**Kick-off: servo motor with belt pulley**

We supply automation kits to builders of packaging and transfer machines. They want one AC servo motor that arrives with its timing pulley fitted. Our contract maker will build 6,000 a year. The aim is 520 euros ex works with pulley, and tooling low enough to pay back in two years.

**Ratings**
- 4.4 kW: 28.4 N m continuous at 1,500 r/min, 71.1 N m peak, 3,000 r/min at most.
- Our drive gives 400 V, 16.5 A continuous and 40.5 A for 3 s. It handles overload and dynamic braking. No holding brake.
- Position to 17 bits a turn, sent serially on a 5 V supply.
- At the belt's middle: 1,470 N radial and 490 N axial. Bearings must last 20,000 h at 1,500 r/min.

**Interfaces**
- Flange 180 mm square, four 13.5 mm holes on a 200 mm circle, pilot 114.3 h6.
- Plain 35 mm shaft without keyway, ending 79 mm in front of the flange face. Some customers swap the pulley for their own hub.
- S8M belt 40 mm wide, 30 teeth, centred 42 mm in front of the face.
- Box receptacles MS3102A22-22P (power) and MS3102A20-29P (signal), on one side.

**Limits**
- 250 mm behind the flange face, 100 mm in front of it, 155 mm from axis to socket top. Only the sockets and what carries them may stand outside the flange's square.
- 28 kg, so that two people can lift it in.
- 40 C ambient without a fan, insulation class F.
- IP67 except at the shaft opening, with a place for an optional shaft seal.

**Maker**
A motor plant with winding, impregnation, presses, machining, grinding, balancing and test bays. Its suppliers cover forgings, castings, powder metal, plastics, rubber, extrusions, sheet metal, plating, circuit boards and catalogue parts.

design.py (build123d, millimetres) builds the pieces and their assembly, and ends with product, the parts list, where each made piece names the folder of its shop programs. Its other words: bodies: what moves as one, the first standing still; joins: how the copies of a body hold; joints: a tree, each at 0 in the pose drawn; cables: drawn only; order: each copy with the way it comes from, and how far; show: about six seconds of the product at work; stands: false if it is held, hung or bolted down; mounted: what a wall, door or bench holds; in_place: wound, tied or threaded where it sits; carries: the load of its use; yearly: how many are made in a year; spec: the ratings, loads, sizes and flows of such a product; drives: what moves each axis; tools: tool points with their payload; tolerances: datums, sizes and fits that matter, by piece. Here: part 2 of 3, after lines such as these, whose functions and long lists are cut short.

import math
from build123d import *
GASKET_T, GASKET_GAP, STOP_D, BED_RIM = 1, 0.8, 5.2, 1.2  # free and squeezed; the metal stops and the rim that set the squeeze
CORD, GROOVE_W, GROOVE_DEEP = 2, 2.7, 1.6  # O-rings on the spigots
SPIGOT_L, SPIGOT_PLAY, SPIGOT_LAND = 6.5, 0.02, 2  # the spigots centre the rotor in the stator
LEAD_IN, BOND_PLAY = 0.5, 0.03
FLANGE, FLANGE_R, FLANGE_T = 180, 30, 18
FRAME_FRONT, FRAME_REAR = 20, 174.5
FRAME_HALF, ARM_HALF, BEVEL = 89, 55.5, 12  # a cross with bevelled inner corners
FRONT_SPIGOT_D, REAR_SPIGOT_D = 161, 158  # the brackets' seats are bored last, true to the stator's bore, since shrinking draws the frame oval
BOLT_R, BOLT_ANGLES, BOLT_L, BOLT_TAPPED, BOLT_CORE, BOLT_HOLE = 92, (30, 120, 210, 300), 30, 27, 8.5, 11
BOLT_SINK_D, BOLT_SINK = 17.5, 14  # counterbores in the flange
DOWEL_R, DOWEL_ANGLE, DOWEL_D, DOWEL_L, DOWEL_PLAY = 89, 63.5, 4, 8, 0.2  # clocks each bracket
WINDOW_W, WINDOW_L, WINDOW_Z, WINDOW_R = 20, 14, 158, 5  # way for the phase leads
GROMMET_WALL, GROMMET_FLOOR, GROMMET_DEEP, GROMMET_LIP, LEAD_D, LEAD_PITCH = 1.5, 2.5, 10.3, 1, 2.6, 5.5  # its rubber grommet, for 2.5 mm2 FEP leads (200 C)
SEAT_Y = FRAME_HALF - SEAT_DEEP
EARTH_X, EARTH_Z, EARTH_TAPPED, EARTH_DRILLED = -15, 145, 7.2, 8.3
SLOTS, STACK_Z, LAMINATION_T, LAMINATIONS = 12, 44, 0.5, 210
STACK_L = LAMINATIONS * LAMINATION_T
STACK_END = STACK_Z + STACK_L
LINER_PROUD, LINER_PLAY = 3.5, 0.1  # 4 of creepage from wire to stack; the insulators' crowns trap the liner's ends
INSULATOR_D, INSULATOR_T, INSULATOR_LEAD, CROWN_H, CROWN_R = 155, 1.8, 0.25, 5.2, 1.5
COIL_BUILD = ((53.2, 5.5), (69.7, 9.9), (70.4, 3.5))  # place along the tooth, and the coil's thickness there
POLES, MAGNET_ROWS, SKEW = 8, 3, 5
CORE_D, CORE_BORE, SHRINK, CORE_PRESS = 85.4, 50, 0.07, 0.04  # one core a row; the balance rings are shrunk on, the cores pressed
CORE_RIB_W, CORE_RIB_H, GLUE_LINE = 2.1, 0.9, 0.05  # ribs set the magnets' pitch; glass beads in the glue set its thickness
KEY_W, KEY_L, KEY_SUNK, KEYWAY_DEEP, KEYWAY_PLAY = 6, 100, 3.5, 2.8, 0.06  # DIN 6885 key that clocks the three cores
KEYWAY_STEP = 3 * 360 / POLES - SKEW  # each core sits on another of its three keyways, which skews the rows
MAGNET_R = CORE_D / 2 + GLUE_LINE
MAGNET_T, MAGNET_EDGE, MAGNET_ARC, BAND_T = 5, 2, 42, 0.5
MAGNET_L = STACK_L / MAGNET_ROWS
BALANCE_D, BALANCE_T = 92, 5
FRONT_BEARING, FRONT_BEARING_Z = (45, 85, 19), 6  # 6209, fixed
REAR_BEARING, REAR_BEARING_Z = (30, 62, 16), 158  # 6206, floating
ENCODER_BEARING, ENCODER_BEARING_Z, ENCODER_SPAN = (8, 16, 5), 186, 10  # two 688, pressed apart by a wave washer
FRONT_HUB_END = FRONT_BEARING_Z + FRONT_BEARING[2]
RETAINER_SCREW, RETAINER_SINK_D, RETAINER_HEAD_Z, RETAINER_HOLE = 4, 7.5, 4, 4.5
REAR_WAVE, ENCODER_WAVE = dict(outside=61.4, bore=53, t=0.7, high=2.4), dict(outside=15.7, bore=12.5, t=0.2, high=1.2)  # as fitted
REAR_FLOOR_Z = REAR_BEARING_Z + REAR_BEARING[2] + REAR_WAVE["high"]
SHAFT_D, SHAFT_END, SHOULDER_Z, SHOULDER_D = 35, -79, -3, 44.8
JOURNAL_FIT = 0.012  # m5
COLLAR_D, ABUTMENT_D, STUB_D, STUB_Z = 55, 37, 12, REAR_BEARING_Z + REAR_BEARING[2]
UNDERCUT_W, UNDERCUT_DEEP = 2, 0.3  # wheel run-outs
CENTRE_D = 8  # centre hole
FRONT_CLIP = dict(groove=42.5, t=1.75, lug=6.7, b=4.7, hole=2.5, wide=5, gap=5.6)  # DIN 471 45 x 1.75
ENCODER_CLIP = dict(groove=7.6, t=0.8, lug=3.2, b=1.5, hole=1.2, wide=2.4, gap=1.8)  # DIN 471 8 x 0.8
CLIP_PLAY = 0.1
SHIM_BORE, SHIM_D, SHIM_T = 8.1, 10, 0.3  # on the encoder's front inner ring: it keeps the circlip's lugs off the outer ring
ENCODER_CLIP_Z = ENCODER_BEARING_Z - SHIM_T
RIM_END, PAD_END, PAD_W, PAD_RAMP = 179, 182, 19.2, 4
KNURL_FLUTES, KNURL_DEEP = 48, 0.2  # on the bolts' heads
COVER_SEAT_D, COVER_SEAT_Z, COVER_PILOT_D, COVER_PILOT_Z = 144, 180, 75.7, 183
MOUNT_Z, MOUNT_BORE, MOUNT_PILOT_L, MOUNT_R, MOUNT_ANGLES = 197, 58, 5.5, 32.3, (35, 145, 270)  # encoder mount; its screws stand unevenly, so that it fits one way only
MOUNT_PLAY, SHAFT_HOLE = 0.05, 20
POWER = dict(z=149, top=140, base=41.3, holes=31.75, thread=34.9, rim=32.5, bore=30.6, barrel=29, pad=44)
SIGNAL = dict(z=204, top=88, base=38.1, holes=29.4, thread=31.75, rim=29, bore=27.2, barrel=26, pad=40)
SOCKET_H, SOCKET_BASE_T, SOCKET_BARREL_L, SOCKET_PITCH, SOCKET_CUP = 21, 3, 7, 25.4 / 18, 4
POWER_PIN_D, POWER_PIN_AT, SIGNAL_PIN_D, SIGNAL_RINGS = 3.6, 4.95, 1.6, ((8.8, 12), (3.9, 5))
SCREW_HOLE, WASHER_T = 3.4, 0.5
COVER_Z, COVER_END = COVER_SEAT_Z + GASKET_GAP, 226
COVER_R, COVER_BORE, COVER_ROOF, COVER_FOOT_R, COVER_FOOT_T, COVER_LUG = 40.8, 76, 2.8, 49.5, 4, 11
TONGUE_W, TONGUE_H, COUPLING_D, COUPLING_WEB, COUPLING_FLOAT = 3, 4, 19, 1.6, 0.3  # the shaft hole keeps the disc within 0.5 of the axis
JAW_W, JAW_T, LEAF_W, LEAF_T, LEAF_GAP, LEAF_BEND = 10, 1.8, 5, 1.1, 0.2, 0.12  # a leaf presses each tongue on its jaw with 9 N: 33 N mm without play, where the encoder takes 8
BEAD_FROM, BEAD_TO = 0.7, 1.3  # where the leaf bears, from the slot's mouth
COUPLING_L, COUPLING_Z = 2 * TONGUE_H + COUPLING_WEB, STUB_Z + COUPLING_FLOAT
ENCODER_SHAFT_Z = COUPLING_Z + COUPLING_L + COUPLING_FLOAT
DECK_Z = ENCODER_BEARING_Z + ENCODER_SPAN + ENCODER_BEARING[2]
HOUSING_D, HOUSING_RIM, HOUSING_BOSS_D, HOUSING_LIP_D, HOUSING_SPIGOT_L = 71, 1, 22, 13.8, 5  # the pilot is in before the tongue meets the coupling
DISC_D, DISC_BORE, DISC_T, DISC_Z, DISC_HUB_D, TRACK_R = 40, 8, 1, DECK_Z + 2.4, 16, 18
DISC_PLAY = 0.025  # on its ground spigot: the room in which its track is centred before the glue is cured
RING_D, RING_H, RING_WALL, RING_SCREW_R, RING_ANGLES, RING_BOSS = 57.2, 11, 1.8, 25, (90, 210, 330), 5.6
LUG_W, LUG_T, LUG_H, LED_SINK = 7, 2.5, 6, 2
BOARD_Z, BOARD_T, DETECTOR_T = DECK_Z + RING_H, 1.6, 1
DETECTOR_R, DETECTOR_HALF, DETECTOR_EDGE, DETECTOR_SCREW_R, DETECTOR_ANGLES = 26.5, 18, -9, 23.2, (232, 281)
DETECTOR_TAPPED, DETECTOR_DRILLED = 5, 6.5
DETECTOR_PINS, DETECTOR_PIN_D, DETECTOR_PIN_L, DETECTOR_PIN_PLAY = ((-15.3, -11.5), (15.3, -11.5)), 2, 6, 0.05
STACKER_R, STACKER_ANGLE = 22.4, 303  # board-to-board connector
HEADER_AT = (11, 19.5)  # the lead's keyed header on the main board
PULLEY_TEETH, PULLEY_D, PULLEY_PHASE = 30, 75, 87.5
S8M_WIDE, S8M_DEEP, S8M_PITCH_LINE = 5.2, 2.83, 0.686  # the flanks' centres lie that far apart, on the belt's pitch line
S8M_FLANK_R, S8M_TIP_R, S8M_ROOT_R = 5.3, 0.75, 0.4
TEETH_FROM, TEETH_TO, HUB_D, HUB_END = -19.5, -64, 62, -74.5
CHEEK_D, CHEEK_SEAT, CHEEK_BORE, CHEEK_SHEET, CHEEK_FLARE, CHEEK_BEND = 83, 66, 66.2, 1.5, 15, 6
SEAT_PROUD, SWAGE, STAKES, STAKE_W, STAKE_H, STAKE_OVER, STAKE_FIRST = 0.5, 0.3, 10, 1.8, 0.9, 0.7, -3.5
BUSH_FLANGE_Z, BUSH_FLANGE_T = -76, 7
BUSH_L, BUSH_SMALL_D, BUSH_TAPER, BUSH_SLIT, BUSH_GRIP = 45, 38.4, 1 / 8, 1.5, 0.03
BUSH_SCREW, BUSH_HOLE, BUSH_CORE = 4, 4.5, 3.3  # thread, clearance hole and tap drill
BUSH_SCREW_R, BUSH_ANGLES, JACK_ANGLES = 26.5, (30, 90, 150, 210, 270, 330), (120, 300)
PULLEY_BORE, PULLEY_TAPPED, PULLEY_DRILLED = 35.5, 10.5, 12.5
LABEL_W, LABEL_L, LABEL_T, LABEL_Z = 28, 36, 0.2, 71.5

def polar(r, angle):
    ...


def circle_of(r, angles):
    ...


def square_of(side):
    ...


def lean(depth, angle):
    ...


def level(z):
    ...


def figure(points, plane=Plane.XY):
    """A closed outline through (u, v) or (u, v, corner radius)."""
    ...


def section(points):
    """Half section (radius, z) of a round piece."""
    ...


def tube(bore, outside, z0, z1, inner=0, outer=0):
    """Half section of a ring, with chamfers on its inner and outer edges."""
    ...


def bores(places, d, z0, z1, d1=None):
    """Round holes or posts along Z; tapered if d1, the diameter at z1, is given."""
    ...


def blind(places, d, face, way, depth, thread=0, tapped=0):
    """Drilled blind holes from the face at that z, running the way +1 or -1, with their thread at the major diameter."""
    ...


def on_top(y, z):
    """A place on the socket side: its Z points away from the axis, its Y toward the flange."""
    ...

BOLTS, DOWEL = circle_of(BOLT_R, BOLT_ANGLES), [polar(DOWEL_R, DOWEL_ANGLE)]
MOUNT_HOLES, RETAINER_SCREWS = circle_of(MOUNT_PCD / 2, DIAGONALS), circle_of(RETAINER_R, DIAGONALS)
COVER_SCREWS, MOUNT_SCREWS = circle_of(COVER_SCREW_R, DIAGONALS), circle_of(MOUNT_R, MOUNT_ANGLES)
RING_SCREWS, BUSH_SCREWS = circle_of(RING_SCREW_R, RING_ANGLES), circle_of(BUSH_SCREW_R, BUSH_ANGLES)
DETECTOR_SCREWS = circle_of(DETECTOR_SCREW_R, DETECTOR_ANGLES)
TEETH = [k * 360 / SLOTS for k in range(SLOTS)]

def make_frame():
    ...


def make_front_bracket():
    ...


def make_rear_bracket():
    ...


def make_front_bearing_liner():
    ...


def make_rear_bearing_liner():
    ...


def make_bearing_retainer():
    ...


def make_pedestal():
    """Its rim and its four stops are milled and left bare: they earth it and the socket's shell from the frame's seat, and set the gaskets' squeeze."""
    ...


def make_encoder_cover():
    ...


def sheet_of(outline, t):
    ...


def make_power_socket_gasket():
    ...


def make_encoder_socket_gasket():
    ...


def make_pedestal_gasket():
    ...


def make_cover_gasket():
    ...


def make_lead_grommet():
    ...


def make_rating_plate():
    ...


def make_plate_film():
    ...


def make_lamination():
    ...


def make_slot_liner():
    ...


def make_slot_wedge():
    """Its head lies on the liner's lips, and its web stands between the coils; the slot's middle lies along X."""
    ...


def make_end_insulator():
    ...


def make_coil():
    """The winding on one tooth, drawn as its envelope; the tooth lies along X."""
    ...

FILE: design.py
# ======================================================================== rotor
def shaft_ends(stock=0.0):
    """The shaft's outline from each end to the collar, without its grooves; stock is left on what is ground."""
    out, front, rear, core = (d / 2 + stock for d in (SHAFT_D, FRONT_BEARING[0] + JOURNAL_FIT, REAR_BEARING[0] + JOURNAL_FIT, CORE_BORE + SHRINK))
    shoulder, collar, abutment, stub = (d / 2 for d in (SHOULDER_D, COLLAR_D, ABUTMENT_D, STUB_D))
    seat_from, seat_to, journal_end = STACK_Z - BALANCE_T, STACK_END + BALANCE_T + 1, REAR_BEARING_Z + REAR_BEARING[2]
    return ([(SHAFT_D / 2 - 1, SHAFT_END), (out, SHAFT_END + 1 + stock), (out, SHOULDER_Z), (shoulder - LEAD_IN, SHOULDER_Z), (shoulder, SHOULDER_Z + LEAD_IN), (shoulder, FRONT_BEARING_Z - 1.5),
             (front, FRONT_BEARING_Z - 0.3), (front, FRONT_HUB_END), (collar - LEAD_IN, FRONT_HUB_END), (collar, FRONT_HUB_END + LEAD_IN), (collar, seat_from)],
            [(stub, STUB_Z + TONGUE_H), (stub, journal_end), (rear - stock - LEAD_IN, journal_end), (rear, journal_end - LEAD_IN - stock), (rear, REAR_BEARING_Z), (abutment, REAR_BEARING_Z),
             (abutment, seat_to), (core - stock - LEAD_IN, seat_to), (core, seat_to - 1 - 2 * stock), (core, seat_from), (collar, seat_from)])


# (floor diameter, from z, to z): the circlip's groove and the wheel run-outs
SHAFT_GROOVES = [(SHAFT_D - 2 * UNDERCUT_DEEP, SHOULDER_Z - UNDERCUT_W, SHOULDER_Z),
                 (FRONT_CLIP["groove"], FRONT_BEARING_Z - FRONT_CLIP["t"] - CLIP_PLAY, FRONT_BEARING_Z),
                 (FRONT_BEARING[0] - 2 * UNDERCUT_DEEP, FRONT_HUB_END - UNDERCUT_W, FRONT_HUB_END),
                 (REAR_BEARING[0] - 2 * UNDERCUT_DEEP, REAR_BEARING_Z, REAR_BEARING_Z + UNDERCUT_W)]


KEY_Y, KEY_Z = (CORE_BORE + SHRINK) / 2 - KEY_SUNK, STACK_Z + STACK_L / 2


def tongue_cuts():
    """What is milled from a shaft's end, above z = 0, to leave a tongue along Y with a lead-in on each flank."""
    flank = [(TONGUE_W / 2, 0), (STUB_D, 0), (STUB_D, TONGUE_H), (TONGUE_W / 2 - LEAD_IN, TONGUE_H), (TONGUE_W / 2, TONGUE_H - LEAD_IN)]
    with BuildPart() as cuts:
        extrude(section(flank), STUB_D, both=True)
        mirror(about=Plane.YZ)
    return cuts.part


def make_shaft():
    front, rear = shaft_ends()
    flanks = Pos(Z=STUB_Z) * tongue_cuts()
    with BuildPart() as shaft:
        revolve(section([(0, SHAFT_END + lean(CENTRE_D / 2, 60)), (CENTRE_D / 2, SHAFT_END), *front, *rear[-2::-1], (0, STUB_Z + TONGUE_H)]), Axis.Z)
        for floor, z0, z1 in SHAFT_GROOVES:
            revolve(tube(floor, COLLAR_D, z0, z1), Axis.Z, mode=Mode.SUBTRACT)
        add(flanks, mode=Mode.SUBTRACT)
        with BuildSketch(Plane(on_top(KEY_Y, KEY_Z))):
            SlotOverall(KEY_L, KEY_W, rotation=90)
        extrude(amount=KEY_W, mode=Mode.SUBTRACT)
    return shaft.part


CORE_SEAT = CORE_BORE + SHRINK - CORE_PRESS


def core_plan(stock=0.0):
    """The core's section: a rib between each two poles, and three keyways; stock is left in the bore."""
    with BuildSketch() as plan:
        Circle(CORE_D / 2)
        with PolarLocations(CORE_D / 2, POLES, 180 / POLES):
            RectangleRounded(2 * CORE_RIB_H, CORE_RIB_W, 0.3)
        Circle(CORE_SEAT / 2 - stock, mode=Mode.SUBTRACT)
        with PolarLocations(CORE_BORE / 2, MAGNET_ROWS, 90 - KEYWAY_STEP, MAGNET_ROWS * KEYWAY_STEP):
            RectangleRounded(2 * KEYWAY_DEEP, KEY_W + KEYWAY_PLAY, 0.4, mode=Mode.SUBTRACT)
    return plan.sketch


def make_rotor_core(stock=0.0):
    """The bore's lead-ins end in a flat, which keeps the punches' edges strong."""
    plan, r = core_plan(stock), CORE_SEAT / 2 + 0.2
    with BuildPart() as core:
        extrude(plan, MAGNET_L, dir=(0, 0, 1))
        for face, way in ((0, 1), (MAGNET_L, -1)):
            add(bores([(0, 0)], 2 * (r + LEAD_IN), face, face + way * LEAD_IN, 2 * r), mode=Mode.SUBTRACT)
    return core.part


def make_balance_ring():
    with BuildPart() as ring:
        revolve(tube(CORE_BORE, BALANCE_D, 0, BALANCE_T, LEAD_IN, LEAD_IN), Axis.Z)
    return ring.part


def make_magnet():
    r, half = MAGNET_R, MAGNET_ARC / 2
    with BuildPart() as magnet:
        with BuildSketch():
            with BuildLine():
                seat = CenterArc((0, 0), r, -half, MAGNET_ARC)
                crown = ThreePointArc(polar(r + MAGNET_EDGE, -half), (r + MAGNET_T, 0), polar(r + MAGNET_EDGE, half))
                Line(seat @ 0, crown @ 0)
                Line(seat @ 1, crown @ 1)
            make_face()
        extrude(amount=MAGNET_L, dir=(0, 0, 1))
    return magnet.part


def make_magnet_band():
    with BuildPart() as band:
        revolve(tube(2 * (MAGNET_R + MAGNET_T), 2 * (MAGNET_R + MAGNET_T + BAND_T), 0, STACK_L), Axis.Z)
    return band.part


# ======================================================================== pulley
def cone_radius(z):
    """The taper that bush and pulley share."""
    return (BUSH_SMALL_D + (BUSH_FLANGE_Z + BUSH_L - z) * BUSH_TAPER) / 2


CHEEK_SEAT_L = CHEEK_SHEET + SEAT_PROUD
PULLEY_FROM, CONE_END = TEETH_FROM + CHEEK_SEAT_L, BUSH_FLANGE_Z + BUSH_L + 2
PULLEY_OUTSIDE = [(HUB_D / 2 - LEAD_IN, HUB_END), (HUB_D / 2, HUB_END + LEAD_IN), (HUB_D / 2, TEETH_TO - CHEEK_SEAT_L), (CHEEK_SEAT / 2, TEETH_TO - CHEEK_SEAT_L), (CHEEK_SEAT / 2, TEETH_TO),
                  (PULLEY_D / 2, TEETH_TO), (PULLEY_D / 2, TEETH_FROM), (CHEEK_SEAT / 2, TEETH_FROM), (CHEEK_SEAT / 2, PULLEY_FROM)]
PULLEY_INSIDE = [(cone_radius(HUB_END) + LEAD_IN, HUB_END), (cone_radius(HUB_END + LEAD_IN), HUB_END + LEAD_IN), (cone_radius(CONE_END), CONE_END), (PULLEY_BORE / 2, CONE_END),
                 (PULLEY_BORE / 2, PULLEY_FROM - LEAD_IN), (PULLEY_BORE / 2 + LEAD_IN, PULLEY_FROM)]


def pulley_teeth(z):
    """The toothed outline; a groove lies on X. Each flank is an arc about the groove's far corner on the pitch line."""
    r, pitch = PULLEY_D / 2, PULLEY_D / 2 + S8M_PITCH_LINE
    with BuildSketch() as groove:
        for side, mode in ((1, Mode.ADD), (-1, Mode.INTERSECT)):
            with Locations((pitch, side * S8M_WIDE / 2)):
                Circle(S8M_FLANK_R, mode=mode)
        Circle(r - S8M_DEEP, mode=Mode.SUBTRACT)
        fillet(groove.vertices().group_by(Axis.X)[0], S8M_ROOT_R)
    with BuildSketch(level(z)) as teeth:
        Circle(r)
        with PolarLocations(0, PULLEY_TEETH):
            add(groove.sketch, mode=Mode.SUBTRACT)
        fillet([v for v in teeth.vertices() if math.hypot(v.X, v.Y) > r - 0.01], S8M_TIP_R)
    return teeth.sketch


def pulley_blank():
    """The pulley before its flanges are staked on."""
    with BuildPart() as pulley:
        extrude(pulley_teeth(HUB_END), PULLEY_FROM - HUB_END, dir=(0, 0, 1))
        revolve(section([(r + 1 if r > CHEEK_SEAT / 2 else r, z) for r, z in PULLEY_OUTSIDE] + PULLEY_INSIDE[::-1]), Axis.Z, mode=Mode.INTERSECT)
        add(blind(BUSH_SCREWS, BUSH_CORE, HUB_END, 1, PULLEY_DRILLED, BUSH_SCREW, PULLEY_TAPPED), mode=Mode.SUBTRACT)
    return pulley.part


def make_pulley():
    """A crowned ring punch spreads each seat's edge over its flange, and raises the stakes."""
    r = CHEEK_SEAT / 2
    with BuildPart() as pulley:
        add(pulley_blank())
        for z, way in ((TEETH_FROM + CHEEK_SHEET, 1), (TEETH_TO - CHEEK_SHEET, -1)):
            revolve(tube(CHEEK_SEAT - 6 * SWAGE, PULLEY_D, z + way * SWAGE, z + way * SEAT_PROUD), Axis.Z, mode=Mode.SUBTRACT)
            revolve(tube(CHEEK_SEAT - SWAGE, CHEEK_SEAT + 2 * SWAGE, z, z + way * SWAGE), Axis.Z)
            with BuildSketch(level(z)):
                with PolarLocations(r + SWAGE, STAKES, STAKE_FIRST):
                    SlotOverall(STAKE_W, 2 * STAKE_OVER, rotation=90)
            extrude(amount=way * STAKE_H)
    return pulley.part


def cheek_face(side, bore, rim):
    """Corners (radius, z) of the pulley flange's belt side (0) or outer side (1), from the bore to that radius."""
    z, knee = side * CHEEK_SHEET, PULLEY_D / 2 + 0.5 - side * lean(CHEEK_SHEET, CHEEK_FLARE / 2)
    return [(bore, z), (knee, z, CHEEK_BEND - side * CHEEK_SHEET), (rim, z + lean(rim - knee, CHEEK_FLARE))]


def make_pulley_flange():
    bore = CHEEK_BORE / 2
    with BuildPart() as flange:
        revolve(section(cheek_face(0, bore, CHEEK_D / 2) + cheek_face(1, bore, CHEEK_D / 2)[::-1]), Axis.Z)
    return flange.part


BUSH_END, BUSH_TIP = BUSH_FLANGE_Z - BUSH_FLANGE_T, BUSH_FLANGE_Z + BUSH_L
BUSH_BORE = SHAFT_D - BUSH_GRIP  # the slit springs open as it goes on
BUSH_OUTSIDE = [(BUSH_SMALL_D / 2 - LEAD_IN, BUSH_TIP), (cone_radius(BUSH_TIP - LEAD_IN), BUSH_TIP - LEAD_IN), (cone_radius(BUSH_FLANGE_Z), BUSH_FLANGE_Z),
                (HUB_D / 2 - LEAD_IN, BUSH_FLANGE_Z), (HUB_D / 2, BUSH_FLANGE_Z - LEAD_IN), (HUB_D / 2, BUSH_END + LEAD_IN), (HUB_D / 2 - LEAD_IN, BUSH_END)]
BUSH_INSIDE = [(BUSH_BORE / 2 + LEAD_IN, BUSH_TIP), (BUSH_BORE / 2, BUSH_TIP - LEAD_IN), (BUSH_BORE / 2, BUSH_END + LEAD_IN), (BUSH_BORE / 2 + LEAD_IN, BUSH_END)]


def make_taper_bush():
    with BuildPart() as bush:
        revolve(section(BUSH_OUTSIDE + BUSH_INSIDE[::-1]), Axis.Z)
        add(bores(BUSH_SCREWS, BUSH_HOLE, BUSH_END, BUSH_FLANGE_Z) + bores(circle_of(BUSH_SCREW_R, JACK_ANGLES), BUSH_SCREW, BUSH_END, BUSH_FLANGE_Z), mode=Mode.SUBTRACT)
        with BuildSketch(level(BUSH_END)):
            Rectangle(HUB_D, BUSH_SLIT, align=(Align.MIN, Align.CENTER))
        extrude(amount=BUSH_TIP - BUSH_END, mode=Mode.SUBTRACT)
    return bush.part


# ======================================================================== encoder
HOUSING_NOSE, HOUSING_BACK, HOUSING_SEAT_R = ENCODER_BEARING_Z, DECK_Z + HOUSING_RIM, (ENCODER_BEARING[1] + BOND_PLAY) / 2
LIP_FROM, LIP_TO = ENCODER_BEARING_Z + ENCODER_BEARING[2] + ENCODER_WAVE["high"], ENCODER_BEARING_Z + ENCODER_SPAN  # the lip between wave washer and rear bearing
HOUSING_PILOT_D = MOUNT_BORE - MOUNT_PLAY
HOUSING_OUTSIDE = [(HOUSING_BOSS_D / 2, HOUSING_NOSE), (HOUSING_BOSS_D / 2, MOUNT_Z - HOUSING_SPIGOT_L), (HOUSING_PILOT_D / 2 - LEAD_IN, MOUNT_Z - HOUSING_SPIGOT_L),
                   (HOUSING_PILOT_D / 2, MOUNT_Z - HOUSING_SPIGOT_L + LEAD_IN), (HOUSING_PILOT_D / 2, MOUNT_Z), (HOUSING_D / 2, MOUNT_Z), (HOUSING_D / 2, HOUSING_BACK)]
HOUSING_INSIDE = [(RING_D / 2 + 0.1, HOUSING_BACK), (RING_D / 2 + 0.1, DECK_Z), (HOUSING_SEAT_R + 0.3, DECK_Z), (HOUSING_SEAT_R, DECK_Z - 0.3), (HOUSING_SEAT_R, LIP_TO), (HOUSING_LIP_D / 2, LIP_TO)]
HOUSING_MOUTH = [(HOUSING_SEAT_R + 0.3, HOUSING_NOSE), (HOUSING_SEAT_R, HOUSING_NOSE + 0.3), (HOUSING_SEAT_R, LIP_FROM), (HOUSING_LIP_D / 2, LIP_FROM)]


def make_encoder_housing():
    with BuildPart() as housing:
        revolve(section(HOUSING_OUTSIDE + HOUSING_INSIDE + HOUSING_MOUTH[::-1]), Axis.Z)
        for places, d in ((MOUNT_SCREWS, SCREW_HOLE), (RING_SCREWS, 2.5)):
            add(bores(places, d, HOUSING_NOSE, HOUSING_BACK), mode=Mode.SUBTRACT)
        add(blind(DETECTOR_SCREWS, 1.6, DECK_Z, -1, DETECTOR_DRILLED, 2, DETECTOR_TAPPED) + blind(DETECTOR_PINS, DETECTOR_PIN_D, DECK_Z, -1, DETECTOR_PIN_L), mode=Mode.SUBTRACT)
    return housing.part


ENCODER_JOURNAL, DISC_SEAT = (ENCODER_BEARING[0] + JOURNAL_FIT / 2) / 2, (DISC_BORE - DISC_PLAY) / 2
ENCODER_TIP, ENCODER_TAIL = ENCODER_SHAFT_Z - TONGUE_H, DISC_Z + 2 * DISC_T
ENCODER_SHAFT = [(ENCODER_JOURNAL - 0.3, ENCODER_TIP), (ENCODER_JOURNAL, ENCODER_TIP + 0.3), (ENCODER_JOURNAL, DECK_Z), (5, DECK_Z), (5, DECK_Z + 1), (DISC_HUB_D / 2, DECK_Z + 1),
                 (DISC_HUB_D / 2, DISC_Z), (DISC_SEAT, DISC_Z), (DISC_SEAT, ENCODER_TAIL - 0.3), (DISC_SEAT - 0.3, ENCODER_TAIL)]
ENCODER_GROOVE = (ENCODER_CLIP["groove"], ENCODER_CLIP_Z - ENCODER_CLIP["t"] - CLIP_PLAY, ENCODER_CLIP_Z)


def make_encoder_shaft():
    flanks = Pos(Z=ENCODER_SHAFT_Z) * Rot(Z=90) * Rot(Y=180) * tongue_cuts()
    with BuildPart() as shaft:
        revolve(section([(0, ENCODER_TIP), *ENCODER_SHAFT, (0, ENCODER_TAIL)]), Axis.Z)
        revolve(tube(ENCODER_GROOVE[0], DISC_HUB_D, *ENCODER_GROOVE[1:]), Axis.Z, mode=Mode.SUBTRACT)
        add(flanks, mode=Mode.SUBTRACT)
    return shaft.part


COUPLING_SIDES = (Location(), Pos(Z=COUPLING_L) * Rot(Z=90) * Rot(Y=180))  # each slot runs along its own Y, with its mouth at z = 0


def jaw_ends(wide):
    """What bounds a jaw or a leaf along its slot, with draft."""
    mouth = wide / 2 - lean(TONGUE_H, 1)
    with BuildPart() as bounds:
        extrude(figure([(-mouth, 0), (mouth, 0), (wide / 2, TONGUE_H), (-wide / 2, TONGUE_H)], Plane.YZ), COUPLING_D / 2, both=True)
    return bounds.part


def make_coupling_disc():
    """Oldham disc: each tongue slides, greased, between a firm jaw and a leaf, which is drawn at rest; both have a lead-in."""
    flank, back, bead, draft = TONGUE_W / 2, TONGUE_W / 2 + LEAF_GAP + LEAF_T, TONGUE_W / 2 - LEAF_BEND, lean(TONGUE_H, 1)
    jaw = [(-flank, TONGUE_H), (-flank, LEAD_IN), (-flank - LEAD_IN, 0), (draft - flank - JAW_T, 0), (-flank - JAW_T, TONGUE_H)]
    leaf = [(back - LEAF_T, TONGUE_H), (back - LEAF_T, BEAD_TO + LEAD_IN), (bead, BEAD_TO), (bead, BEAD_FROM), (bead + LEAD_IN, 0), (back - draft / 2, 0), (back + draft / 2, TONGUE_H)]
    walls = []
    for outline, wide in ((jaw, JAW_W), (leaf, LEAF_W)):
        ends = jaw_ends(wide)
        with BuildPart() as wall:
            extrude(section(outline), wide, both=True)
            add(ends, mode=Mode.INTERSECT)
        walls.append(wall.part)
    with BuildPart() as disc:
        revolve(tube(0, COUPLING_D, TONGUE_H, TONGUE_H + COUPLING_WEB), Axis.Z)
        add([side * wall for side in COUPLING_SIDES for wall in walls])
    return disc.part


def make_code_disc():
    with BuildPart() as disc:
        revolve(tube(DISC_BORE, DISC_D, 0, DISC_T), Axis.Z)
    return disc.part


def led_seat():
    return bores([(0, -TRACK_R)], 4.1, RING_H, RING_H - LED_SINK, 4) + bores([(0, -TRACK_R)], 3.2, RING_H - LED_SINK, RING_H - LUG_H, 3.1)


def make_dust_ring():
    r, draft = RING_D / 2, lean(RING_H, 1)
    with BuildPart() as ring:
        revolve(section([(r - RING_WALL + draft, 0), (r - draft, 0), (r, RING_H), (r - RING_WALL, RING_H)]), Axis.Z)
        add(bores(RING_SCREWS, RING_BOSS, 0, RING_H, RING_BOSS + 2 * draft))
        with BuildSketch(level(RING_H)):
            with Locations((0, -(TRACK_R + r - 1) / 2)):
                Rectangle(LUG_W - 1, r - 1 - TRACK_R)
        extrude(amount=-LUG_T, taper=1)
        add(bores([(0, -TRACK_R)], LUG_W, RING_H, RING_H - LUG_H, LUG_W - 0.3))
        add(led_seat() + bores(RING_SCREWS, 3, 0, RING_H, 2.7), mode=Mode.SUBTRACT)
    return ring.part


LED_LEADS = [(-1.27, -TRACK_R), (1.27, -TRACK_R)]


def make_main_board():
    with BuildSketch() as board:
        Circle(RING_D / 2)
        with Locations(*RING_SCREWS):
            Circle(2.7 / 2, mode=Mode.SUBTRACT)
        with Locations(*LED_LEADS):
            Circle(0.9 / 2, mode=Mode.SUBTRACT)
    return sheet_of(board.sketch, BOARD_T)


def make_detector_board():
    with BuildSketch() as board:
        Circle(DETECTOR_R)
        with Locations((0, DETECTOR_EDGE)):
            Rectangle(2 * DETECTOR_HALF, DETECTOR_R, align=(Align.CENTER, Align.MAX), mode=Mode.INTERSECT)
        with Locations(*DETECTOR_SCREWS):
            Circle(2.2 / 2, mode=Mode.SUBTRACT)
        with Locations(*DETECTOR_PINS):
            Circle((DETECTOR_PIN_D + DETECTOR_PIN_PLAY) / 2, mode=Mode.SUBTRACT)
    return sheet_of(board.sketch, DETECTOR_T)


# ======================================================================== bought parts
def make_socket_shell(socket):
    """Its base lies on z = 0; the coupling thread is drawn as rings, and the key stands inside the mouth."""
    crest, root, bore = socket["thread"] / 2, socket["thread"] / 2 - 0.7, socket["bore"] / 2
    first = SOCKET_BASE_T + 2.5
    thread = [p for k in range(9) for p in ((root, first + k * SOCKET_PITCH), (crest, first + (k + 0.4) * SOCKET_PITCH), (crest, first + (k + 0.6) * SOCKET_PITCH))]
    barrel = socket["barrel"] / 2
    with BuildPart() as shell:
        with BuildSketch():
            RectangleRounded(socket["base"], socket["base"], 4)
        extrude(amount=SOCKET_BASE_T)
        fillet(shell.edges().group_by(Axis.Z)[-1], 0.5)
        revolve(section([(0, -SOCKET_BARREL_L), (barrel, -SOCKET_BARREL_L), (barrel, 1), (root, 1), *thread, (socket["rim"] / 2, first + 9.2 * SOCKET_PITCH), (socket["rim"] / 2, SOCKET_H), (0, SOCKET_H)]), Axis.Z)
        add(bores([(0, 0)], 2 * bore, 2, SOCKET_H) + bores([(0, 0)], socket["barrel"] - 3, -SOCKET_BARREL_L, 2), mode=Mode.SUBTRACT)
        add(bores(square_of(socket["holes"]), 3.2, 0, SOCKET_BASE_T), mode=Mode.SUBTRACT)
        with Locations((-bore, 0, 2)):
            Box(3.4, 1.6, SOCKET_H - 4, align=(Align.CENTER, Align.CENTER, Align.MIN))
    return shell.part


POWER_PINS = square_of(2 * POWER_PIN_AT)
# Insert 20-29, seen on its pins: A stands under the key, and the letters run clockwise, the outer ring first
SIGNAL_LETTERS = "ABCDEFGHJKLMNPRST"
SIGNAL_PINS = [polar(r, 180 - k * 360 / n) for r, n in SIGNAL_RINGS for k in range(n)]


def make_socket_insert(socket, pins, d):
    with BuildPart() as insert:
        revolve(tube(0, socket["barrel"] - 3, -SOCKET_BARREL_L, 2), Axis.Z)
        if d > 2:  # creepage collars round the power pins
            with BuildSketch(level(2)):
                with Locations(*pins):
                    Circle(d * 1.3)
                    Circle(d * 1.1, mode=Mode.SUBTRACT)
            extrude(amount=0.8)
        add(bores(pins, d, -SOCKET_BARREL_L, 2), mode=Mode.SUBTRACT)
    return insert.part


def make_socket_pin(d):
    with BuildPart() as pin:
        revolve(section([(0, -SOCKET_BARREL_L - SOCKET_CUP), (d / 2, -SOCKET_BARREL_L - SOCKET_CUP), (d / 2, SOCKET_H - 3, d * 0.45), (0, SOCKET_H - 3)]), Axis.Z)
    return pin.part

def make_bearing_ring(bearing, outer):
    """The inner ring with its raceway, or the outer ring with its seals and the band of balls that runs in that raceway."""
    bore, outside, wide = bearing
    depth = outside - bore
    between, edge, pitch, ball = bore + 0.325 * depth, min(wide / 16, 1), (bore + outside) / 4, 0.15 * depth
    with BuildPart() as ring:
        if outer:
            revolve(tube(between + 0.1, outside, 0, wide, 0, edge), Axis.Z)
            for z in (0, wide - edge):
                revolve(tube(between, outside - 0.3 * depth, z, z + edge), Axis.Z, mode=Mode.SUBTRACT)
        else:
            revolve(tube(bore, between, 0, wide, edge, 0), Axis.Z)
        with Locations((0, 0, wide / 2)):
            Torus(pitch, ball - 0.03 * outer, mode=Mode.ADD if outer else Mode.SUBTRACT)
    return ring.part


def make_circlip(groove, t, lug, b, hole, wide, gap):
    inner, across = groove / 2, gap / 2 + wide / 2
    with BuildPart() as ring:
        with BuildSketch():
            with Locations((0, 0.2 * b)):
                Circle(inner + 0.8 * b)
            with Locations((-across, -0.6 * inner), (across, -0.6 * inner)):
                Rectangle(wide, inner + lug, align=(Align.CENTER, Align.MAX))
            Circle(inner + lug, mode=Mode.INTERSECT)
            Circle(inner, mode=Mode.SUBTRACT)
            Rectangle(gap, inner + 2 * lug, align=(Align.CENTER, Align.MAX), mode=Mode.SUBTRACT)
            down = math.sqrt((inner + lug - hole) ** 2 - across**2)
            with Locations((-across, -down), (across, -down)):
                Circle(hole / 2, mode=Mode.SUBTRACT)
        extrude(amount=t)
    return ring.part


def make_wave_washer(outside, bore, t, high):
    wave = (high - t) / 2
    rims = [Edge.make_spline([(*polar(d / 2, a), wave + wave * math.cos(math.radians(3 * a))) for a in range(0, 360, 10)], periodic=True) for d in (bore, outside)]
    with BuildPart() as washer:
        extrude(Face.make_surface_from_curves(*rims), amount=t, dir=(0, 0, 1))
    return washer.part


def make_o_ring(bore):
    with BuildPart() as ring:
        Torus((bore + CORD) / 2, CORD / 2)
    return ring.part


def make_cap_screw(d, length, knurled=False):
    head, key = {3: (5.5, 2.5), 4: (7, 3), 10: (16, 8)}[d]
    with BuildPart() as screw:
        revolve(section([(0, -length), (0.4 * d, -length), (d / 2, 0.1 * d - length), (d / 2, 0), (head / 2, 0), (head / 2, d, 0.1 * d), (0, d)]), Axis.Z)
        with BuildSketch(level(d)):
            RegularPolygon(key / 2, 6, major_radius=False)
        extrude(amount=-0.55 * d, mode=Mode.SUBTRACT)
        if knurled:
            with BuildSketch(level(0.15 * d)):
                with PolarLocations(head / 2, KNURL_FLUTES):
                    Polygon((-KNURL_DEEP, 0), (KNURL_DEEP, -3 * KNURL_DEEP / 2), (KNURL_DEEP, 3 * KNURL_DEEP / 2), align=None)
            extrude(amount=d, dir=(0, 0, 1), mode=Mode.SUBTRACT)
    return screw.part


def make_pan_screw(d, length):
    head, high = {2: (4, 1.6), 2.5: (5, 2.1), 3: (5.6, 2.4), 4: (8, 3.1)}[d]
    with BuildPart() as screw:
        revolve(section([(0, -length), (0.4 * d, -length), (d / 2, 0.1 * d - length), (d / 2, 0), (head / 2, 0), (head / 2, high, 0.6 * high), (0, high)]), Axis.Z)
        with BuildSketch(level(high)):
            Rectangle(d, 0.22 * d)
            Rectangle(0.22 * d, d)
        extrude(amount=-0.55 * high, mode=Mode.SUBTRACT)
    return screw.part


def make_washer(bore, outside, t=WASHER_T):
    with BuildPart() as washer:
        revolve(tube(bore, outside, 0, t), Axis.Z)
    return washer.part


def make_key():
    with BuildPart() as key:
        with BuildSketch():
            SlotOverall(KEY_L, KEY_W, rotation=90)
        extrude(amount=KEY_W)
        chamfer(key.edges().group_by(Axis.Z)[-1], 0.3)
    return key.part


def make_dowel(d, length):
    with BuildPart() as pin:
        revolve(tube(0, d, 0, length, 0, d / 10), Axis.Z)
    return pin.part


# The earth lead's lug, 2.5 mm2 for an M4 screw
RING_TERMINAL_BARE_HOLE = 4.3  # hole in the palm
RING_TERMINAL_BARE_B = 8  # palm width
RING_TERMINAL_BARE_T = 1.6  # palm thickness
RING_TERMINAL_BARE_L = 18  # length overall
RING_TERMINAL_BARE_TUBE = 4.2  # tube diameter
RING_TERMINAL_BARE_INNER = 2.6  # tube bore
RING_TERMINAL_BARE_BARREL = 7  # tube length for the crimp


def make_ring_terminal_bare_lug():
    end = RING_TERMINAL_BARE_L - RING_TERMINAL_BARE_B / 2
    with BuildPart() as lug:
        with BuildSketch():
            Circle(RING_TERMINAL_BARE_B / 2)
            with Locations((RING_TERMINAL_BARE_B / 4, 0)):
                Rectangle(RING_TERMINAL_BARE_B / 2 + 0.2, RING_TERMINAL_BARE_B)
            Circle(RING_TERMINAL_BARE_HOLE / 2, mode=Mode.SUBTRACT)
        extrude(amount=RING_TERMINAL_BARE_T)
        with BuildSketch(Plane.YZ.offset(RING_TERMINAL_BARE_B / 2)):  # the flat palm opens into the tube
            with Locations((0, RING_TERMINAL_BARE_T / 2)):
                RectangleRounded(RING_TERMINAL_BARE_B, RING_TERMINAL_BARE_T, 0.2 * RING_TERMINAL_BARE_T)
        with BuildSketch(Plane.YZ.offset(end - RING_TERMINAL_BARE_BARREL)):
            with Locations((0, RING_TERMINAL_BARE_TUBE / 2)):
                RectangleRounded(RING_TERMINAL_BARE_TUBE, RING_TERMINAL_BARE_TUBE, RING_TERMINAL_BARE_TUBE / 2 - 0.02)  # as good as round
        loft()
        with BuildSketch(Plane.YZ.offset(end - RING_TERMINAL_BARE_BARREL)):
            with Locations((0, RING_TERMINAL_BARE_TUBE / 2)):
                Circle(RING_TERMINAL_BARE_TUBE / 2)
        extrude(amount=RING_TERMINAL_BARE_BARREL)
        with BuildSketch(Plane.YZ.offset(end)):
            with Locations((0, RING_TERMINAL_BARE_TUBE / 2)):
                Circle(RING_TERMINAL_BARE_INNER / 2)
        extrude(amount=-RING_TERMINAL_BARE_BARREL, mode=Mode.SUBTRACT)
        with Locations((end - RING_TERMINAL_BARE_BARREL + 1.3, 0, RING_TERMINAL_BARE_TUBE)):
            Cylinder(0.8, RING_TERMINAL_BARE_TUBE, mode=Mode.SUBTRACT)  # to see that the wire is home
    return lug.part


def make_led():
    with BuildPart() as led:
        revolve(section([(0, 0), (1.9, 0), (1.9, 1), (1.5, 1), (1.5, 5.16, 1.45), (0, 5.16)]), Axis.Z)
        with GridLocations(2.54, 0, 2, 1):
            Box(0.5, 0.5, 4, align=(Align.CENTER, Align.CENTER, Align.MAX))
    return led.part


def make_block(wide, deep, high):
    with BuildPart() as block:
        Box(wide, deep, high, align=(Align.CENTER, Align.CENTER, Align.MIN))
    return block.part


def make_lead_header():
    """Side-entry header; its mouth faces +Y."""
    with BuildPart() as header:
        add(make_block(9.5, 4, 4.25))
        with Locations((0, 0.5, 2.1)):
            Box(7.6, 3, 2.9, mode=Mode.SUBTRACT)
    return header.part


def make_lead_plug():
    with BuildPart() as plug:
        with Locations((0, 1.85, 2.1)):
            Box(7.5, 5.7, 2.8)
    return plug.part


# ======================================================================== places
AXIS_HEIGHT = FLANGE / 2
MOTOR = Plane(origin=(0, 0, AXIS_HEIGHT), x_dir=(-1, 0, 0), z_dir=(0, 1, 0)).location
PULLEY = MOTOR * Rot(Z=PULLEY_PHASE)
FLIP = Rot(Y=180)


def station(z, x=0, y=0):
    return MOTOR * Pos(x, y, z)


def top_of(y, z):
    return MOTOR * on_top(y, z)


def socket_place(socket, lift=0.0):
    return top_of(socket["top"] - SOCKET_H + lift, socket["z"])


def point(x, y, z):
    """A point of the motor's own frame, as the product stands."""
    return [round(-x, 2), round(z, 2), round(y + AXIS_HEIGHT, 2)]


SQUEEZE = (GASKET_T - GASKET_GAP) / 2
GROOVE_MID = SPIGOT_LAND + GROOVE_W / 2
SPIGOT_LANDS = (SPIGOT_LAND / 2, (SPIGOT_LAND + GROOVE_W + SPIGOT_L - LEAD_IN) / 2)  # their middles, on each side of the groove
FRONT_O_RING, REAR_O_RING = FRONT_SPIGOT_D - 2 * CORD, REAR_SPIGOT_D - 2 * CORD
MAGNETS = [(row, k * 360 / POLES + (row - 1) * SKEW) for row in range(MAGNET_ROWS) for k in range(POLES)]

if __name__ == "__main__":
    lamination, slot_liner, coil, insulator, magnet = make_lamination(), make_slot_liner(), make_coil(), make_end_insulator(), make_magnet()
    balance_ring, pulley_flange, dowel, washer = make_balance_ring(), make_pulley_flange(), make_dowel(DOWEL_D, DOWEL_L), make_washer(3.2, 6)
    wedge, core, small_dowel, earth_washer = make_slot_wedge(), make_rotor_core(), make_dowel(DETECTOR_PIN_D, DETECTOR_PIN_L), make_washer(4.3, 8)
    bracket_bolt, retainer_screw, bush_screw = make_cap_screw(10, BOLT_L, knurled=True), make_cap_screw(RETAINER_SCREW, 25), make_cap_screw(BUSH_SCREW, 16)
    cover_screw, mount_screw = make_cap_screw(4, 12), make_cap_screw(3, 12)
    pedestal_screw, socket_screw, board_screw, detector_screw = make_pan_screw(3, 40), make_pan_screw(3, 8), make_pan_screw(2.5, 20), make_pan_screw(2, 5)
    power_pin, signal_pin = make_socket_pin(POWER_PIN_D), make_socket_pin(SIGNAL_PIN_D)
    small_inner, small_outer = make_bearing_ring(ENCODER_BEARING, False), make_bearing_ring(ENCODER_BEARING, True)
    small_bearings = [station(ENCODER_BEARING_Z + k * ENCODER_SPAN) for k in range(2)]
    on_board, earth = station(BOARD_Z + BOARD_T, *HEADER_AT), top_of(SEAT_Y, EARTH_Z) * Pos(EARTH_X)

    assembly = Compound(children=[
        MOTOR * make_frame(),  # Frame-1
        MOTOR * make_front_bracket(),  # Front bracket-1
        MOTOR * make_rear_bracket(),  # Rear bracket-1
        MOTOR * make_front_bearing_liner(),  # Front bearing liner-1
        MOTOR * make_rear_bearing_liner(),  # Rear bearing liner-1
        station(FRONT_HUB_END) * make_bearing_retainer(),  # Bearing retainer-1
        *[station(RETAINER_HEAD_Z, *p) * FLIP * retainer_screw for p in RETAINER_SCREWS],  # Retainer screw
        *[station(BOLT_SINK, *p) * FLIP * bracket_bolt for p in BOLTS],  # Bracket bolt
        *[station(PAD_END, *p) * bracket_bolt for p in BOLTS],  # Bracket bolt
        *[station(z, *DOWEL[0]) * dowel for z in (FRAME_FRONT - 2, FRAME_REAR - 6)],  # Dowel
        station(FRAME_FRONT + GROOVE_MID) * make_o_ring(FRONT_O_RING),  # Front O-ring-1
        station(FRAME_REAR - GROOVE_MID) * make_o_ring(REAR_O_RING),  # Rear O-ring-1
        *[station(STACK_Z + k * LAMINATION_T) * lamination for k in range(LAMINATIONS)],  # Lamination
        *[station(STACK_Z - LINER_PROUD) * Rot(Z=a) * slot_liner for a in TEETH],  # Slot liner
        *[station(STACK_Z - LINER_PROUD) * Rot(Z=a + 180 / SLOTS) * wedge for a in TEETH],  # Slot wedge
        *[place * insulator for place in (station(STACK_Z) * FLIP, station(STACK_END))],  # End insulator
        *[station(STACK_Z + STACK_L / 2) * Rot(Z=a) * coil for a in TEETH],  # Coil
        MOTOR * make_shaft(),  # Shaft-1
        top_of(KEY_Y, KEY_Z) * make_key(),  # Rotor key-1
        *[station(STACK_Z + row * MAGNET_L) * Rot(Z=(1 - row) * KEYWAY_STEP) * core for row in range(MAGNET_ROWS)],  # Rotor core
        *[station(z) * balance_ring for z in (STACK_Z - BALANCE_T, STACK_END)],  # Balance ring
        *[station(STACK_Z + row * MAGNET_L) * Rot(Z=a) * magnet for row, a in MAGNETS],  # Magnet
        station(STACK_Z) * make_magnet_band(),  # Magnet band-1
        station(FRONT_BEARING_Z) * make_bearing_ring(FRONT_BEARING, False),  # Front bearing inner ring-1
        station(FRONT_BEARING_Z) * make_bearing_ring(FRONT_BEARING, True),  # Front bearing outer ring-1
        station(REAR_BEARING_Z) * make_bearing_ring(REAR_BEARING, False),  # Rear bearing inner ring-1
        station(REAR_BEARING_Z) * make_bearing_ring(REAR_BEARING, True),  # Rear bearing outer ring-1
        station(FRONT_BEARING_Z - FRONT_CLIP["t"]) * make_circlip(**FRONT_CLIP),  # Shaft circlip-1
        station(REAR_FLOOR_Z - REAR_WAVE["high"]) * make_wave_washer(**REAR_WAVE),  # Wave washer-1
        PULLEY * make_pulley(),  # Pulley-1
        *[PULLEY * place * pulley_flange for place in (Pos(Z=TEETH_FROM), Pos(Z=TEETH_TO) * FLIP)],  # Pulley flange
        PULLEY * make_taper_bush(),  # Taper bush-1
        *[PULLEY * Pos(*p, BUSH_END) * FLIP * bush_screw for p in BUSH_SCREWS],  # Bush screw
        top_of(SEAT_Y, WINDOW_Z) * make_lead_grommet(),  # Lead grommet-1
        *[earth * Pos(Z=z) * earth_washer for z in (0, WASHER_T + RING_TERMINAL_BARE_T)],  # Earth washer
        earth * Pos(Z=WASHER_T) * make_ring_terminal_bare_lug(),  # Earth terminal-1
        earth * Pos(Z=2 * WASHER_T + RING_TERMINAL_BARE_T) * make_pan_screw(4, 8),  # Earth screw-1
        top_of(SEAT_Y - SQUEEZE, POWER["z"]) * make_pedestal_gasket(),  # Pedestal gasket-1
        top_of(SEAT_Y, POWER["z"]) * make_pedestal(),  # Pedestal-1
        socket_place(POWER, SQUEEZE - GASKET_T) * make_power_socket_gasket(),  # Power socket gasket-1
        socket_place(POWER) * make_socket_shell(POWER),  # Power socket shell-1
        socket_place(POWER) * make_socket_insert(POWER, POWER_PINS, POWER_PIN_D),  # Power socket insert-1
        *[socket_place(POWER) * Pos(*p) * power_pin for p in POWER_PINS],  # Power socket pin
        *[socket_place(s, SOCKET_BASE_T) * Pos(*p) * washer for s in (POWER, SIGNAL) for p in square_of(s["holes"])],  # Socket washer
        *[socket_place(POWER, SOCKET_BASE_T + WASHER_T) * Pos(*p) * pedestal_screw for p in square_of(POWER["holes"])],  # Pedestal screw
        station(COUPLING_Z) * make_coupling_disc(),  # Coupling disc-1
        MOTOR * make_encoder_housing(),  # Encoder housing-1
        *[place * small_inner for place in small_bearings],  # Encoder bearing inner ring
        *[place * small_outer for place in small_bearings],  # Encoder bearing outer ring
        station(LIP_FROM - ENCODER_WAVE["high"]) * make_wave_washer(**ENCODER_WAVE),  # Encoder wave washer-1
        MOTOR * make_encoder_shaft(),  # Encoder shaft-1
        station(ENCODER_CLIP_Z) * make_washer(SHIM_BORE, SHIM_D, SHIM_T),  # Encoder shim-1
        station(ENCODER_CLIP_Z - ENCODER_CLIP["t"]) * make_circlip(**ENCODER_CLIP),  # Encoder circlip-1
        station(DISC_Z) * make_code_disc(),  # Code disc-1
        station(DECK_Z) * make_detector_board(),  # Detector board-1
        *[station(DECK_Z + DETECTOR_T - DETECTOR_PIN_L, *p) * small_dowel for p in DETECTOR_PINS],  # Detector dowel
        station(DECK_Z + DETECTOR_T, 0, -TRACK_R) * make_block(4, 4, 0.9),  # Photodiode array-1
        MOTOR * Rot(Z=STACKER_ANGLE) * Pos(STACKER_R, 0, DECK_Z + DETECTOR_T) * make_block(3.4, 6.35, RING_H - DETECTOR_T),  # Board connector-1
        *[station(DECK_Z + DETECTOR_T, *p) * detector_screw for p in DETECTOR_SCREWS],  # Detector screw
        station(DECK_Z) * make_dust_ring(),  # Dust ring-1
        station(BOARD_Z - LED_SINK + 1, 0, -TRACK_R) * FLIP * make_led(),  # Light source-1
        station(BOARD_Z) * make_main_board(),  # Main board-1
        on_board * make_lead_header(),  # Lead header-1
        on_board * make_lead_plug(),  # Lead plug-1
        *[station(BOARD_Z + BOARD_T, *p) * board_screw for p in RING_SCREWS],  # Board screw
        *[station(HOUSING_BACK, *p) * mount_screw for p in MOUNT_SCREWS],  # Encoder screw
        station(COVER_SEAT_Z - SQUEEZE) * make_cover_gasket(),  # Cover gasket-1
        MOTOR * make_encoder_cover(),  # Encoder cover-1
        *[station(COVER_Z + COVER_FOOT_T, *p) * cover_screw for p in COVER_SCREWS],  # Cover screw
        socket_place(SIGNAL, SQUEEZE - GASKET_T) * make_encoder_socket_gasket(),  # Encoder socket gasket-1
        socket_place(SIGNAL) * make_socket_shell(SIGNAL),  # Encoder socket shell-1
        socket_place(SIGNAL) * make_socket_insert(SIGNAL, SIGNAL_PINS, SIGNAL_PIN_D),  # Encoder socket insert-1
        *[socket_place(SIGNAL) * Pos(*p) * signal_pin for p in SIGNAL_PINS],  # Encoder socket pin
        *[socket_place(SIGNAL, SOCKET_BASE_T + WASHER_T) * Pos(*p) * socket_screw for p in square_of(SIGNAL["holes"])],  # Socket screw
        top_of(FRAME_HALF, LABEL_Z) * make_rating_plate(),  # Rating plate-1
        top_of(FRAME_HALF + LABEL_T, LABEL_Z) * make_plate_film(),  # Plate film-1
    ])


# ======================================================================== wiring
def copies(piece, count, first=1):
    return [f"{piece}-{k}" for k in range(first, first + count)]


def cable(d, colour, *points):
    """A lead through points of the motor's own frame; a point may carry a direction."""
    return {"d": d, "finish": colour, "through": [["frame", point(*p[:3]), *([[-p[3][0], p[3][2], p[3][1]]] if len(p) > 3 else [])] for p in points]}


def coil_end(r):
    """The z of a coil's rear end at that radius."""
    (x0, build0), (x1, build1) = COIL_BUILD[:2]
    return STACK_END + CROWN_H + build0 + (r - x0) / (x1 - x0) * (build1 - build0)


def jumper(d, z, r, start, end, colour):
    """A sleeved link from one coil's rear end to another's."""
    over = [(*polar(r, a), z) for a in range(start + 15, end - 14, 15)]
    return cable(d, colour, (*polar(r, start + 2), coil_end(r)), *over, (*polar(r, end - 2), coil_end(r)))


def signal_core(way, letter, colour):
    """A core of the encoder's lead, from that way of the plug to the socket's pin of that letter; a turn behind the board lets the cover come off."""
    x, y = SIGNAL_PINS[SIGNAL_LETTERS.index(letter)]
    side, pin_z = (2 - way) * HEADER_PITCH, SIGNAL["z"] - y
    turn = [(*polar(LOOP_R + side + out, a), LOOP_Z + up) for a, out, up in ((88, 3, -1), *[(a, 0, 0) for a in range(135, 361, 45)], (50, 2, 1.5))]
    return cable(CORE_WIRE_D, colour, (HEADER_AT[0] + side, HEADER_AT[1] + 4.7, BOARD_Z + BOARD_T + 2.1, UP), *turn,
                 (9 + side, 36, LOOP_Z + 1), ((9 + side + x) / 2, 45, (LOOP_Z + 2 * pin_z) / 3), (x, SIGNAL_CUP_Y, pin_z, UP))


def power_lead(colour, pin, *onward):
    """From a pin of the power socket round its service loop."""
    return cable(LEAD_D, f"{colour} rubber", (pin[0] * PIN, CUP_Y, POWER["z"] + pin[1] * PIN, DOWN), *SERVICE_LOOPS[colour], *onward)


def phase_lead(colour, pin, hole, *onward):
    """The same, and on through that hole of the grommet to a coil."""
    x = hole * LEAD_PITCH
    return power_lead(colour, pin, (x, SEAT_Y - GROMMET_DEEP + GROMMET_FLOOR + 1, WINDOW_Z, DOWN), (x, SEAT_Y - GROMMET_DEEP, WINDOW_Z, DOWN), *onward)


CORE_WIRE_D, HEADER_PITCH, LOOP_R, LOOP_Z = 1, 1.25, 28.5, BOARD_Z + 8
SIGNAL_CORES = (("H", "red rubber"), ("G", "black rubber"), ("C", "blue rubber"), ("D", "white rubber"), ("J", "green rubber"))  # 5 V, 0 V, data pair, shield
JUMPER_D, JUMPER_Z, STAR_D, STAR_Z, STAR_R = 2.4, 165, 1.6, 162, 54
# Each power lead has 45 or more to spare, coiled in the pedestal: the socket is held that far above its seat to be soldered or changed
SERVICE_LOOPS = {
    "red": ((0, 99, 143.5), (9, 98.5, 147), (8.5, 105.5, 161), (-4.5, 100, 164.5), (-7, 93.5, 160)),
    "white": ((1, 96, 149), (6.5, 92, 159), (19.5, 92, 154), (13.5, 93, 139), (-1, 95.5, 147)),
    "black": ((1, 99.5, 154), (-7.5, 96, 145.5), (-1.5, 96, 134.5), (11.5, 97, 139.5), (10, 95.5, 153.5)),
    "green": ((-9.5, 97, 148.5), (-6, 99.5, 131), (5, 104, 131.5), (10, 101, 139.5), (7, 94.5, 144.5)),
}
CUP_Y, SIGNAL_CUP_Y = (s["top"] - SOCKET_H - SOCKET_BARREL_L - SOCKET_CUP for s in (POWER, SIGNAL))
UP, DOWN, PIN = (0, 1, 0), (0, -1, 0), POWER_PIN_AT
# First coil, radius of its jumpers and colour of U, V and W: in this order the shaft turns anticlockwise, seen from its end
PHASES = ((120, 65, "red rubber"), (90, 61, "white rubber"), (60, 57, "black rubber"))
CABLES = [
    phase_lead("red", (-1, -1), -1, (-13, 72.8, 158.5), (-27.5, 65.5, 159)),
    phase_lead("white", (1, -1), 0, (0, COIL_BUILD[-1][0], WINDOW_Z, DOWN)),
    phase_lead("black", (1, 1), 1, (13, 72.8, 158.5), (27.5, 65.5, 159)),
    power_lead("green", (-1, 1), (EARTH_X + RING_TERMINAL_BARE_L - RING_TERMINAL_BARE_B / 2, SEAT_Y + WASHER_T + RING_TERMINAL_BARE_TUBE / 2, EARTH_Z, (-1, 0, 0))),
    *[jumper(JUMPER_D, JUMPER_Z, r, first + 90 * k, first + 90 * (k + 1), colour) for first, r, colour in PHASES for k in (-1, 0, 1)],
    *[jumper(STAR_D, STAR_Z, STAR_R, a + 90 * k, a + 90 * k + 30, "grey rubber") for k in range(4) for a in (60, 90)],
    *[signal_core(way, *core) for way, core in enumerate(SIGNAL_CORES)],
]


# ======================================================================== product
def made(folder, material, finish, **more):
    return {"folder": folder, "material": material, "finish": finish, **more}


def bought(name, material, finish, grams, **more):
    return {"bought": name, "material": material, "finish": finish, "grams": grams, **more}


def put(names, way, travel):
    return {"put": names if isinstance(names, list) else [names], "from": way, "travel": travel}


FRONT, BACK, ABOVE = [0, -1, 0], [0, 1, 0], [0, 0, 1]
STACK, LINERS, WEDGES, COILS = copies("Lamination", LAMINATIONS), copies("Slot liner", SLOTS), copies("Slot wedge", SLOTS), copies("Coil", SLOTS)
CORES, POLE_PIECES = copies("Rotor core", MAGNET_ROWS), copies("Magnet", len(MAGNETS))
ROWS = [POLE_PIECES[row * POLES:(row + 1) * POLES] for row in range(MAGNET_ROWS)]
POWER_SOCKET = ["Power socket shell-1", "Power socket insert-1", *copies("Power socket pin", len(POWER_PINS))]
SIGNAL_SOCKET = ["Encoder socket shell-1", "Encoder socket insert-1", *copies("Encoder socket pin", len(SIGNAL_PINS))]
POWER_UNIT = "box receptacle MS3102A22-22P, 4 pins size 8, 500 V 46 A"
SIGNAL_UNIT = "box receptacle MS3102A20-29P, 17 pins size 16, 13 A"
# Clearance class C3: the tight journals and the warm shaft take up the normal one
FRONT_UNIT, REAR_UNIT = "deep groove ball bearing 6209-2RS/C3, 45 x 85 x 19, C 33 kN", "deep groove ball bearing 6206-2Z/C3, 30 x 62 x 16, C 20 kN"
LEAD_UNIT = "keyed header and plug JST GH, 5 ways, 1 A, 105 C"

product = {
    "name": "AC servo motor 4.4 kW with timing pulley",
    "yearly": 6000,
    "pieces": {
        "Frame": made("frame", "aluminium 6063-T6", "black paint"),
        "Front bracket": made("front_bracket", "aluminium A380", "black paint"),
        "Rear bracket": made("rear_bracket", "aluminium A380", "black paint"),
        "Pedestal": made("pedestal", "aluminium A380", "black paint"),
        "Encoder cover": made("encoder_cover", "aluminium A380", "black paint"),
        "Front bearing liner": made("front_bearing_liner", "steel C45", "bright steel"),
        "Rear bearing liner": made("rear_bearing_liner", "steel C45", "bright steel"),
        "Bearing retainer": made("bearing_retainer", "mild steel S235", "zinc steel"),
        "Lamination": made("lamination", "electrical steel M400-50A", "grey steel"),
        "Slot liner": made("slot_liner", "PPSU", "#d9c9a0 plastic"),
        "Slot wedge": made("slot_wedge", "PPSU", "#d9c9a0 plastic"),
        "End insulator": made("end_insulator", "PPS-GF40", "#c9b68a plastic"),
        "Shaft": made("shaft", "steel C45", "bright steel"),
        "Rotor core": made("rotor_core", "sintered steel", "grey steel"),
        "Balance ring": made("balance_ring", "stainless steel 303", "stainless steel"),
        "Pulley": made("pulley", "sintered steel", "#b5a87a zinc steel", set=True),
        "Pulley flange": made("pulley_flange", "steel DC01", "#8f8c5a zinc steel"),
        "Taper bush": made("taper_bush", "steel C45", "blackened steel"),
        "Encoder housing": made("encoder_housing", "aluminium 6061-T6", "aluminium"),
        "Encoder shaft": made("encoder_shaft", "stainless steel 303", "stainless steel"),
        "Coupling disc": made("coupling_disc", "PPSU", "black plastic", flexible=True),
        "Dust ring": made("dust_ring", "PBT-GF30", "black plastic"),
        "Main board": made("main_board", "FR4", "green"),
        "Detector board": made("detector_board", "FR4", "green"),
        "Pedestal gasket": made("pedestal_gasket", "rubber NBR", "black rubber"),
        "Power socket gasket": made("power_socket_gasket", "rubber NBR", "black rubber"),
        "Encoder socket gasket": made("encoder_socket_gasket", "rubber NBR", "black rubber"),
        "Cover gasket": made("cover_gasket", "rubber NBR", "black rubber"),
        "Lead grommet": made("lead_grommet", "silicone", "grey rubber"),
        "Rating plate": made("rating_plate", "PET", "white plastic"),
        "Plate film": made("plate_film", "PET", "clear"),
        "Coil": bought("enamelled copper winding wire 0.9 grade 2, class H, 116 turns, 400 V 4.1 A", "copper", "copper", 191),
        "Magnet": bought("neodymium arc magnet N38SH, R42.75 x 42 deg x 35 x 5, nickel plated", "neodymium", "nickel", 34),
        "Magnet band": bought("glass-fibre banding tape in epoxy", "glass fibre", "#d8cf9a plastic", 30),
        "Front bearing inner ring": bought(FRONT_UNIT, "bearing steel 100Cr6", "bright steel", 130),
        "Front bearing outer ring": bought(FRONT_UNIT, "bearing steel 100Cr6", "bright steel", 290),
        "Rear bearing inner ring": bought(REAR_UNIT, "bearing steel 100Cr6", "bright steel", 60),
        "Rear bearing outer ring": bought(REAR_UNIT, "bearing steel 100Cr6", "bright steel", 140),
        "Encoder bearing inner ring": {"bought": "BEARING 688"},
        "Encoder bearing outer ring": {"bought": "BEARING 688"},
        "Shaft circlip": bought("shaft circlip DIN 471 45 x 1.75, groove 42.5 x 1.85", "spring steel", "blackened spring steel", 7.2, flexible=True),
        "Encoder circlip": bought("shaft circlip DIN 471 8 x 0.8, groove 7.6 x 0.9", "spring steel", "blackened spring steel", 0.24, flexible=True),
        "Encoder shim": bought(f"bearing shim ring {ENCODER_BEARING[0]} x {SHIM_D} x {SHIM_T}, steel", "steel", "bright steel", 0.06),
        "Wave washer": bought("wave spring washer for bearing 6206, 61.4 x 53 x 0.7, free height 4.5, 130 N", "spring steel", "bright steel", 4.2, flexible=True),
        "Encoder wave washer": bought("wave spring washer for bearing 688, 15.7 x 12.5 x 0.2, free height 1.7, 20 N", "spring steel", "bright steel", 0.11, flexible=True),
        "Front O-ring": {"bought": f"ORING {FRONT_O_RING}x{CORD}"},
        "Rear O-ring": {"bought": f"ORING {REAR_O_RING}x{CORD}"},
        "Dowel": {"bought": f"ISO2338 {DOWEL_D}x{DOWEL_L}"},
        "Detector dowel": {"bought": f"ISO2338 {DETECTOR_PIN_D}x{DETECTOR_PIN_L}"},
        "Rotor key": bought(f"parallel key DIN 6885 A {KEY_W} x {KEY_W} x {KEY_L}", "steel C45", "bright steel", 28),
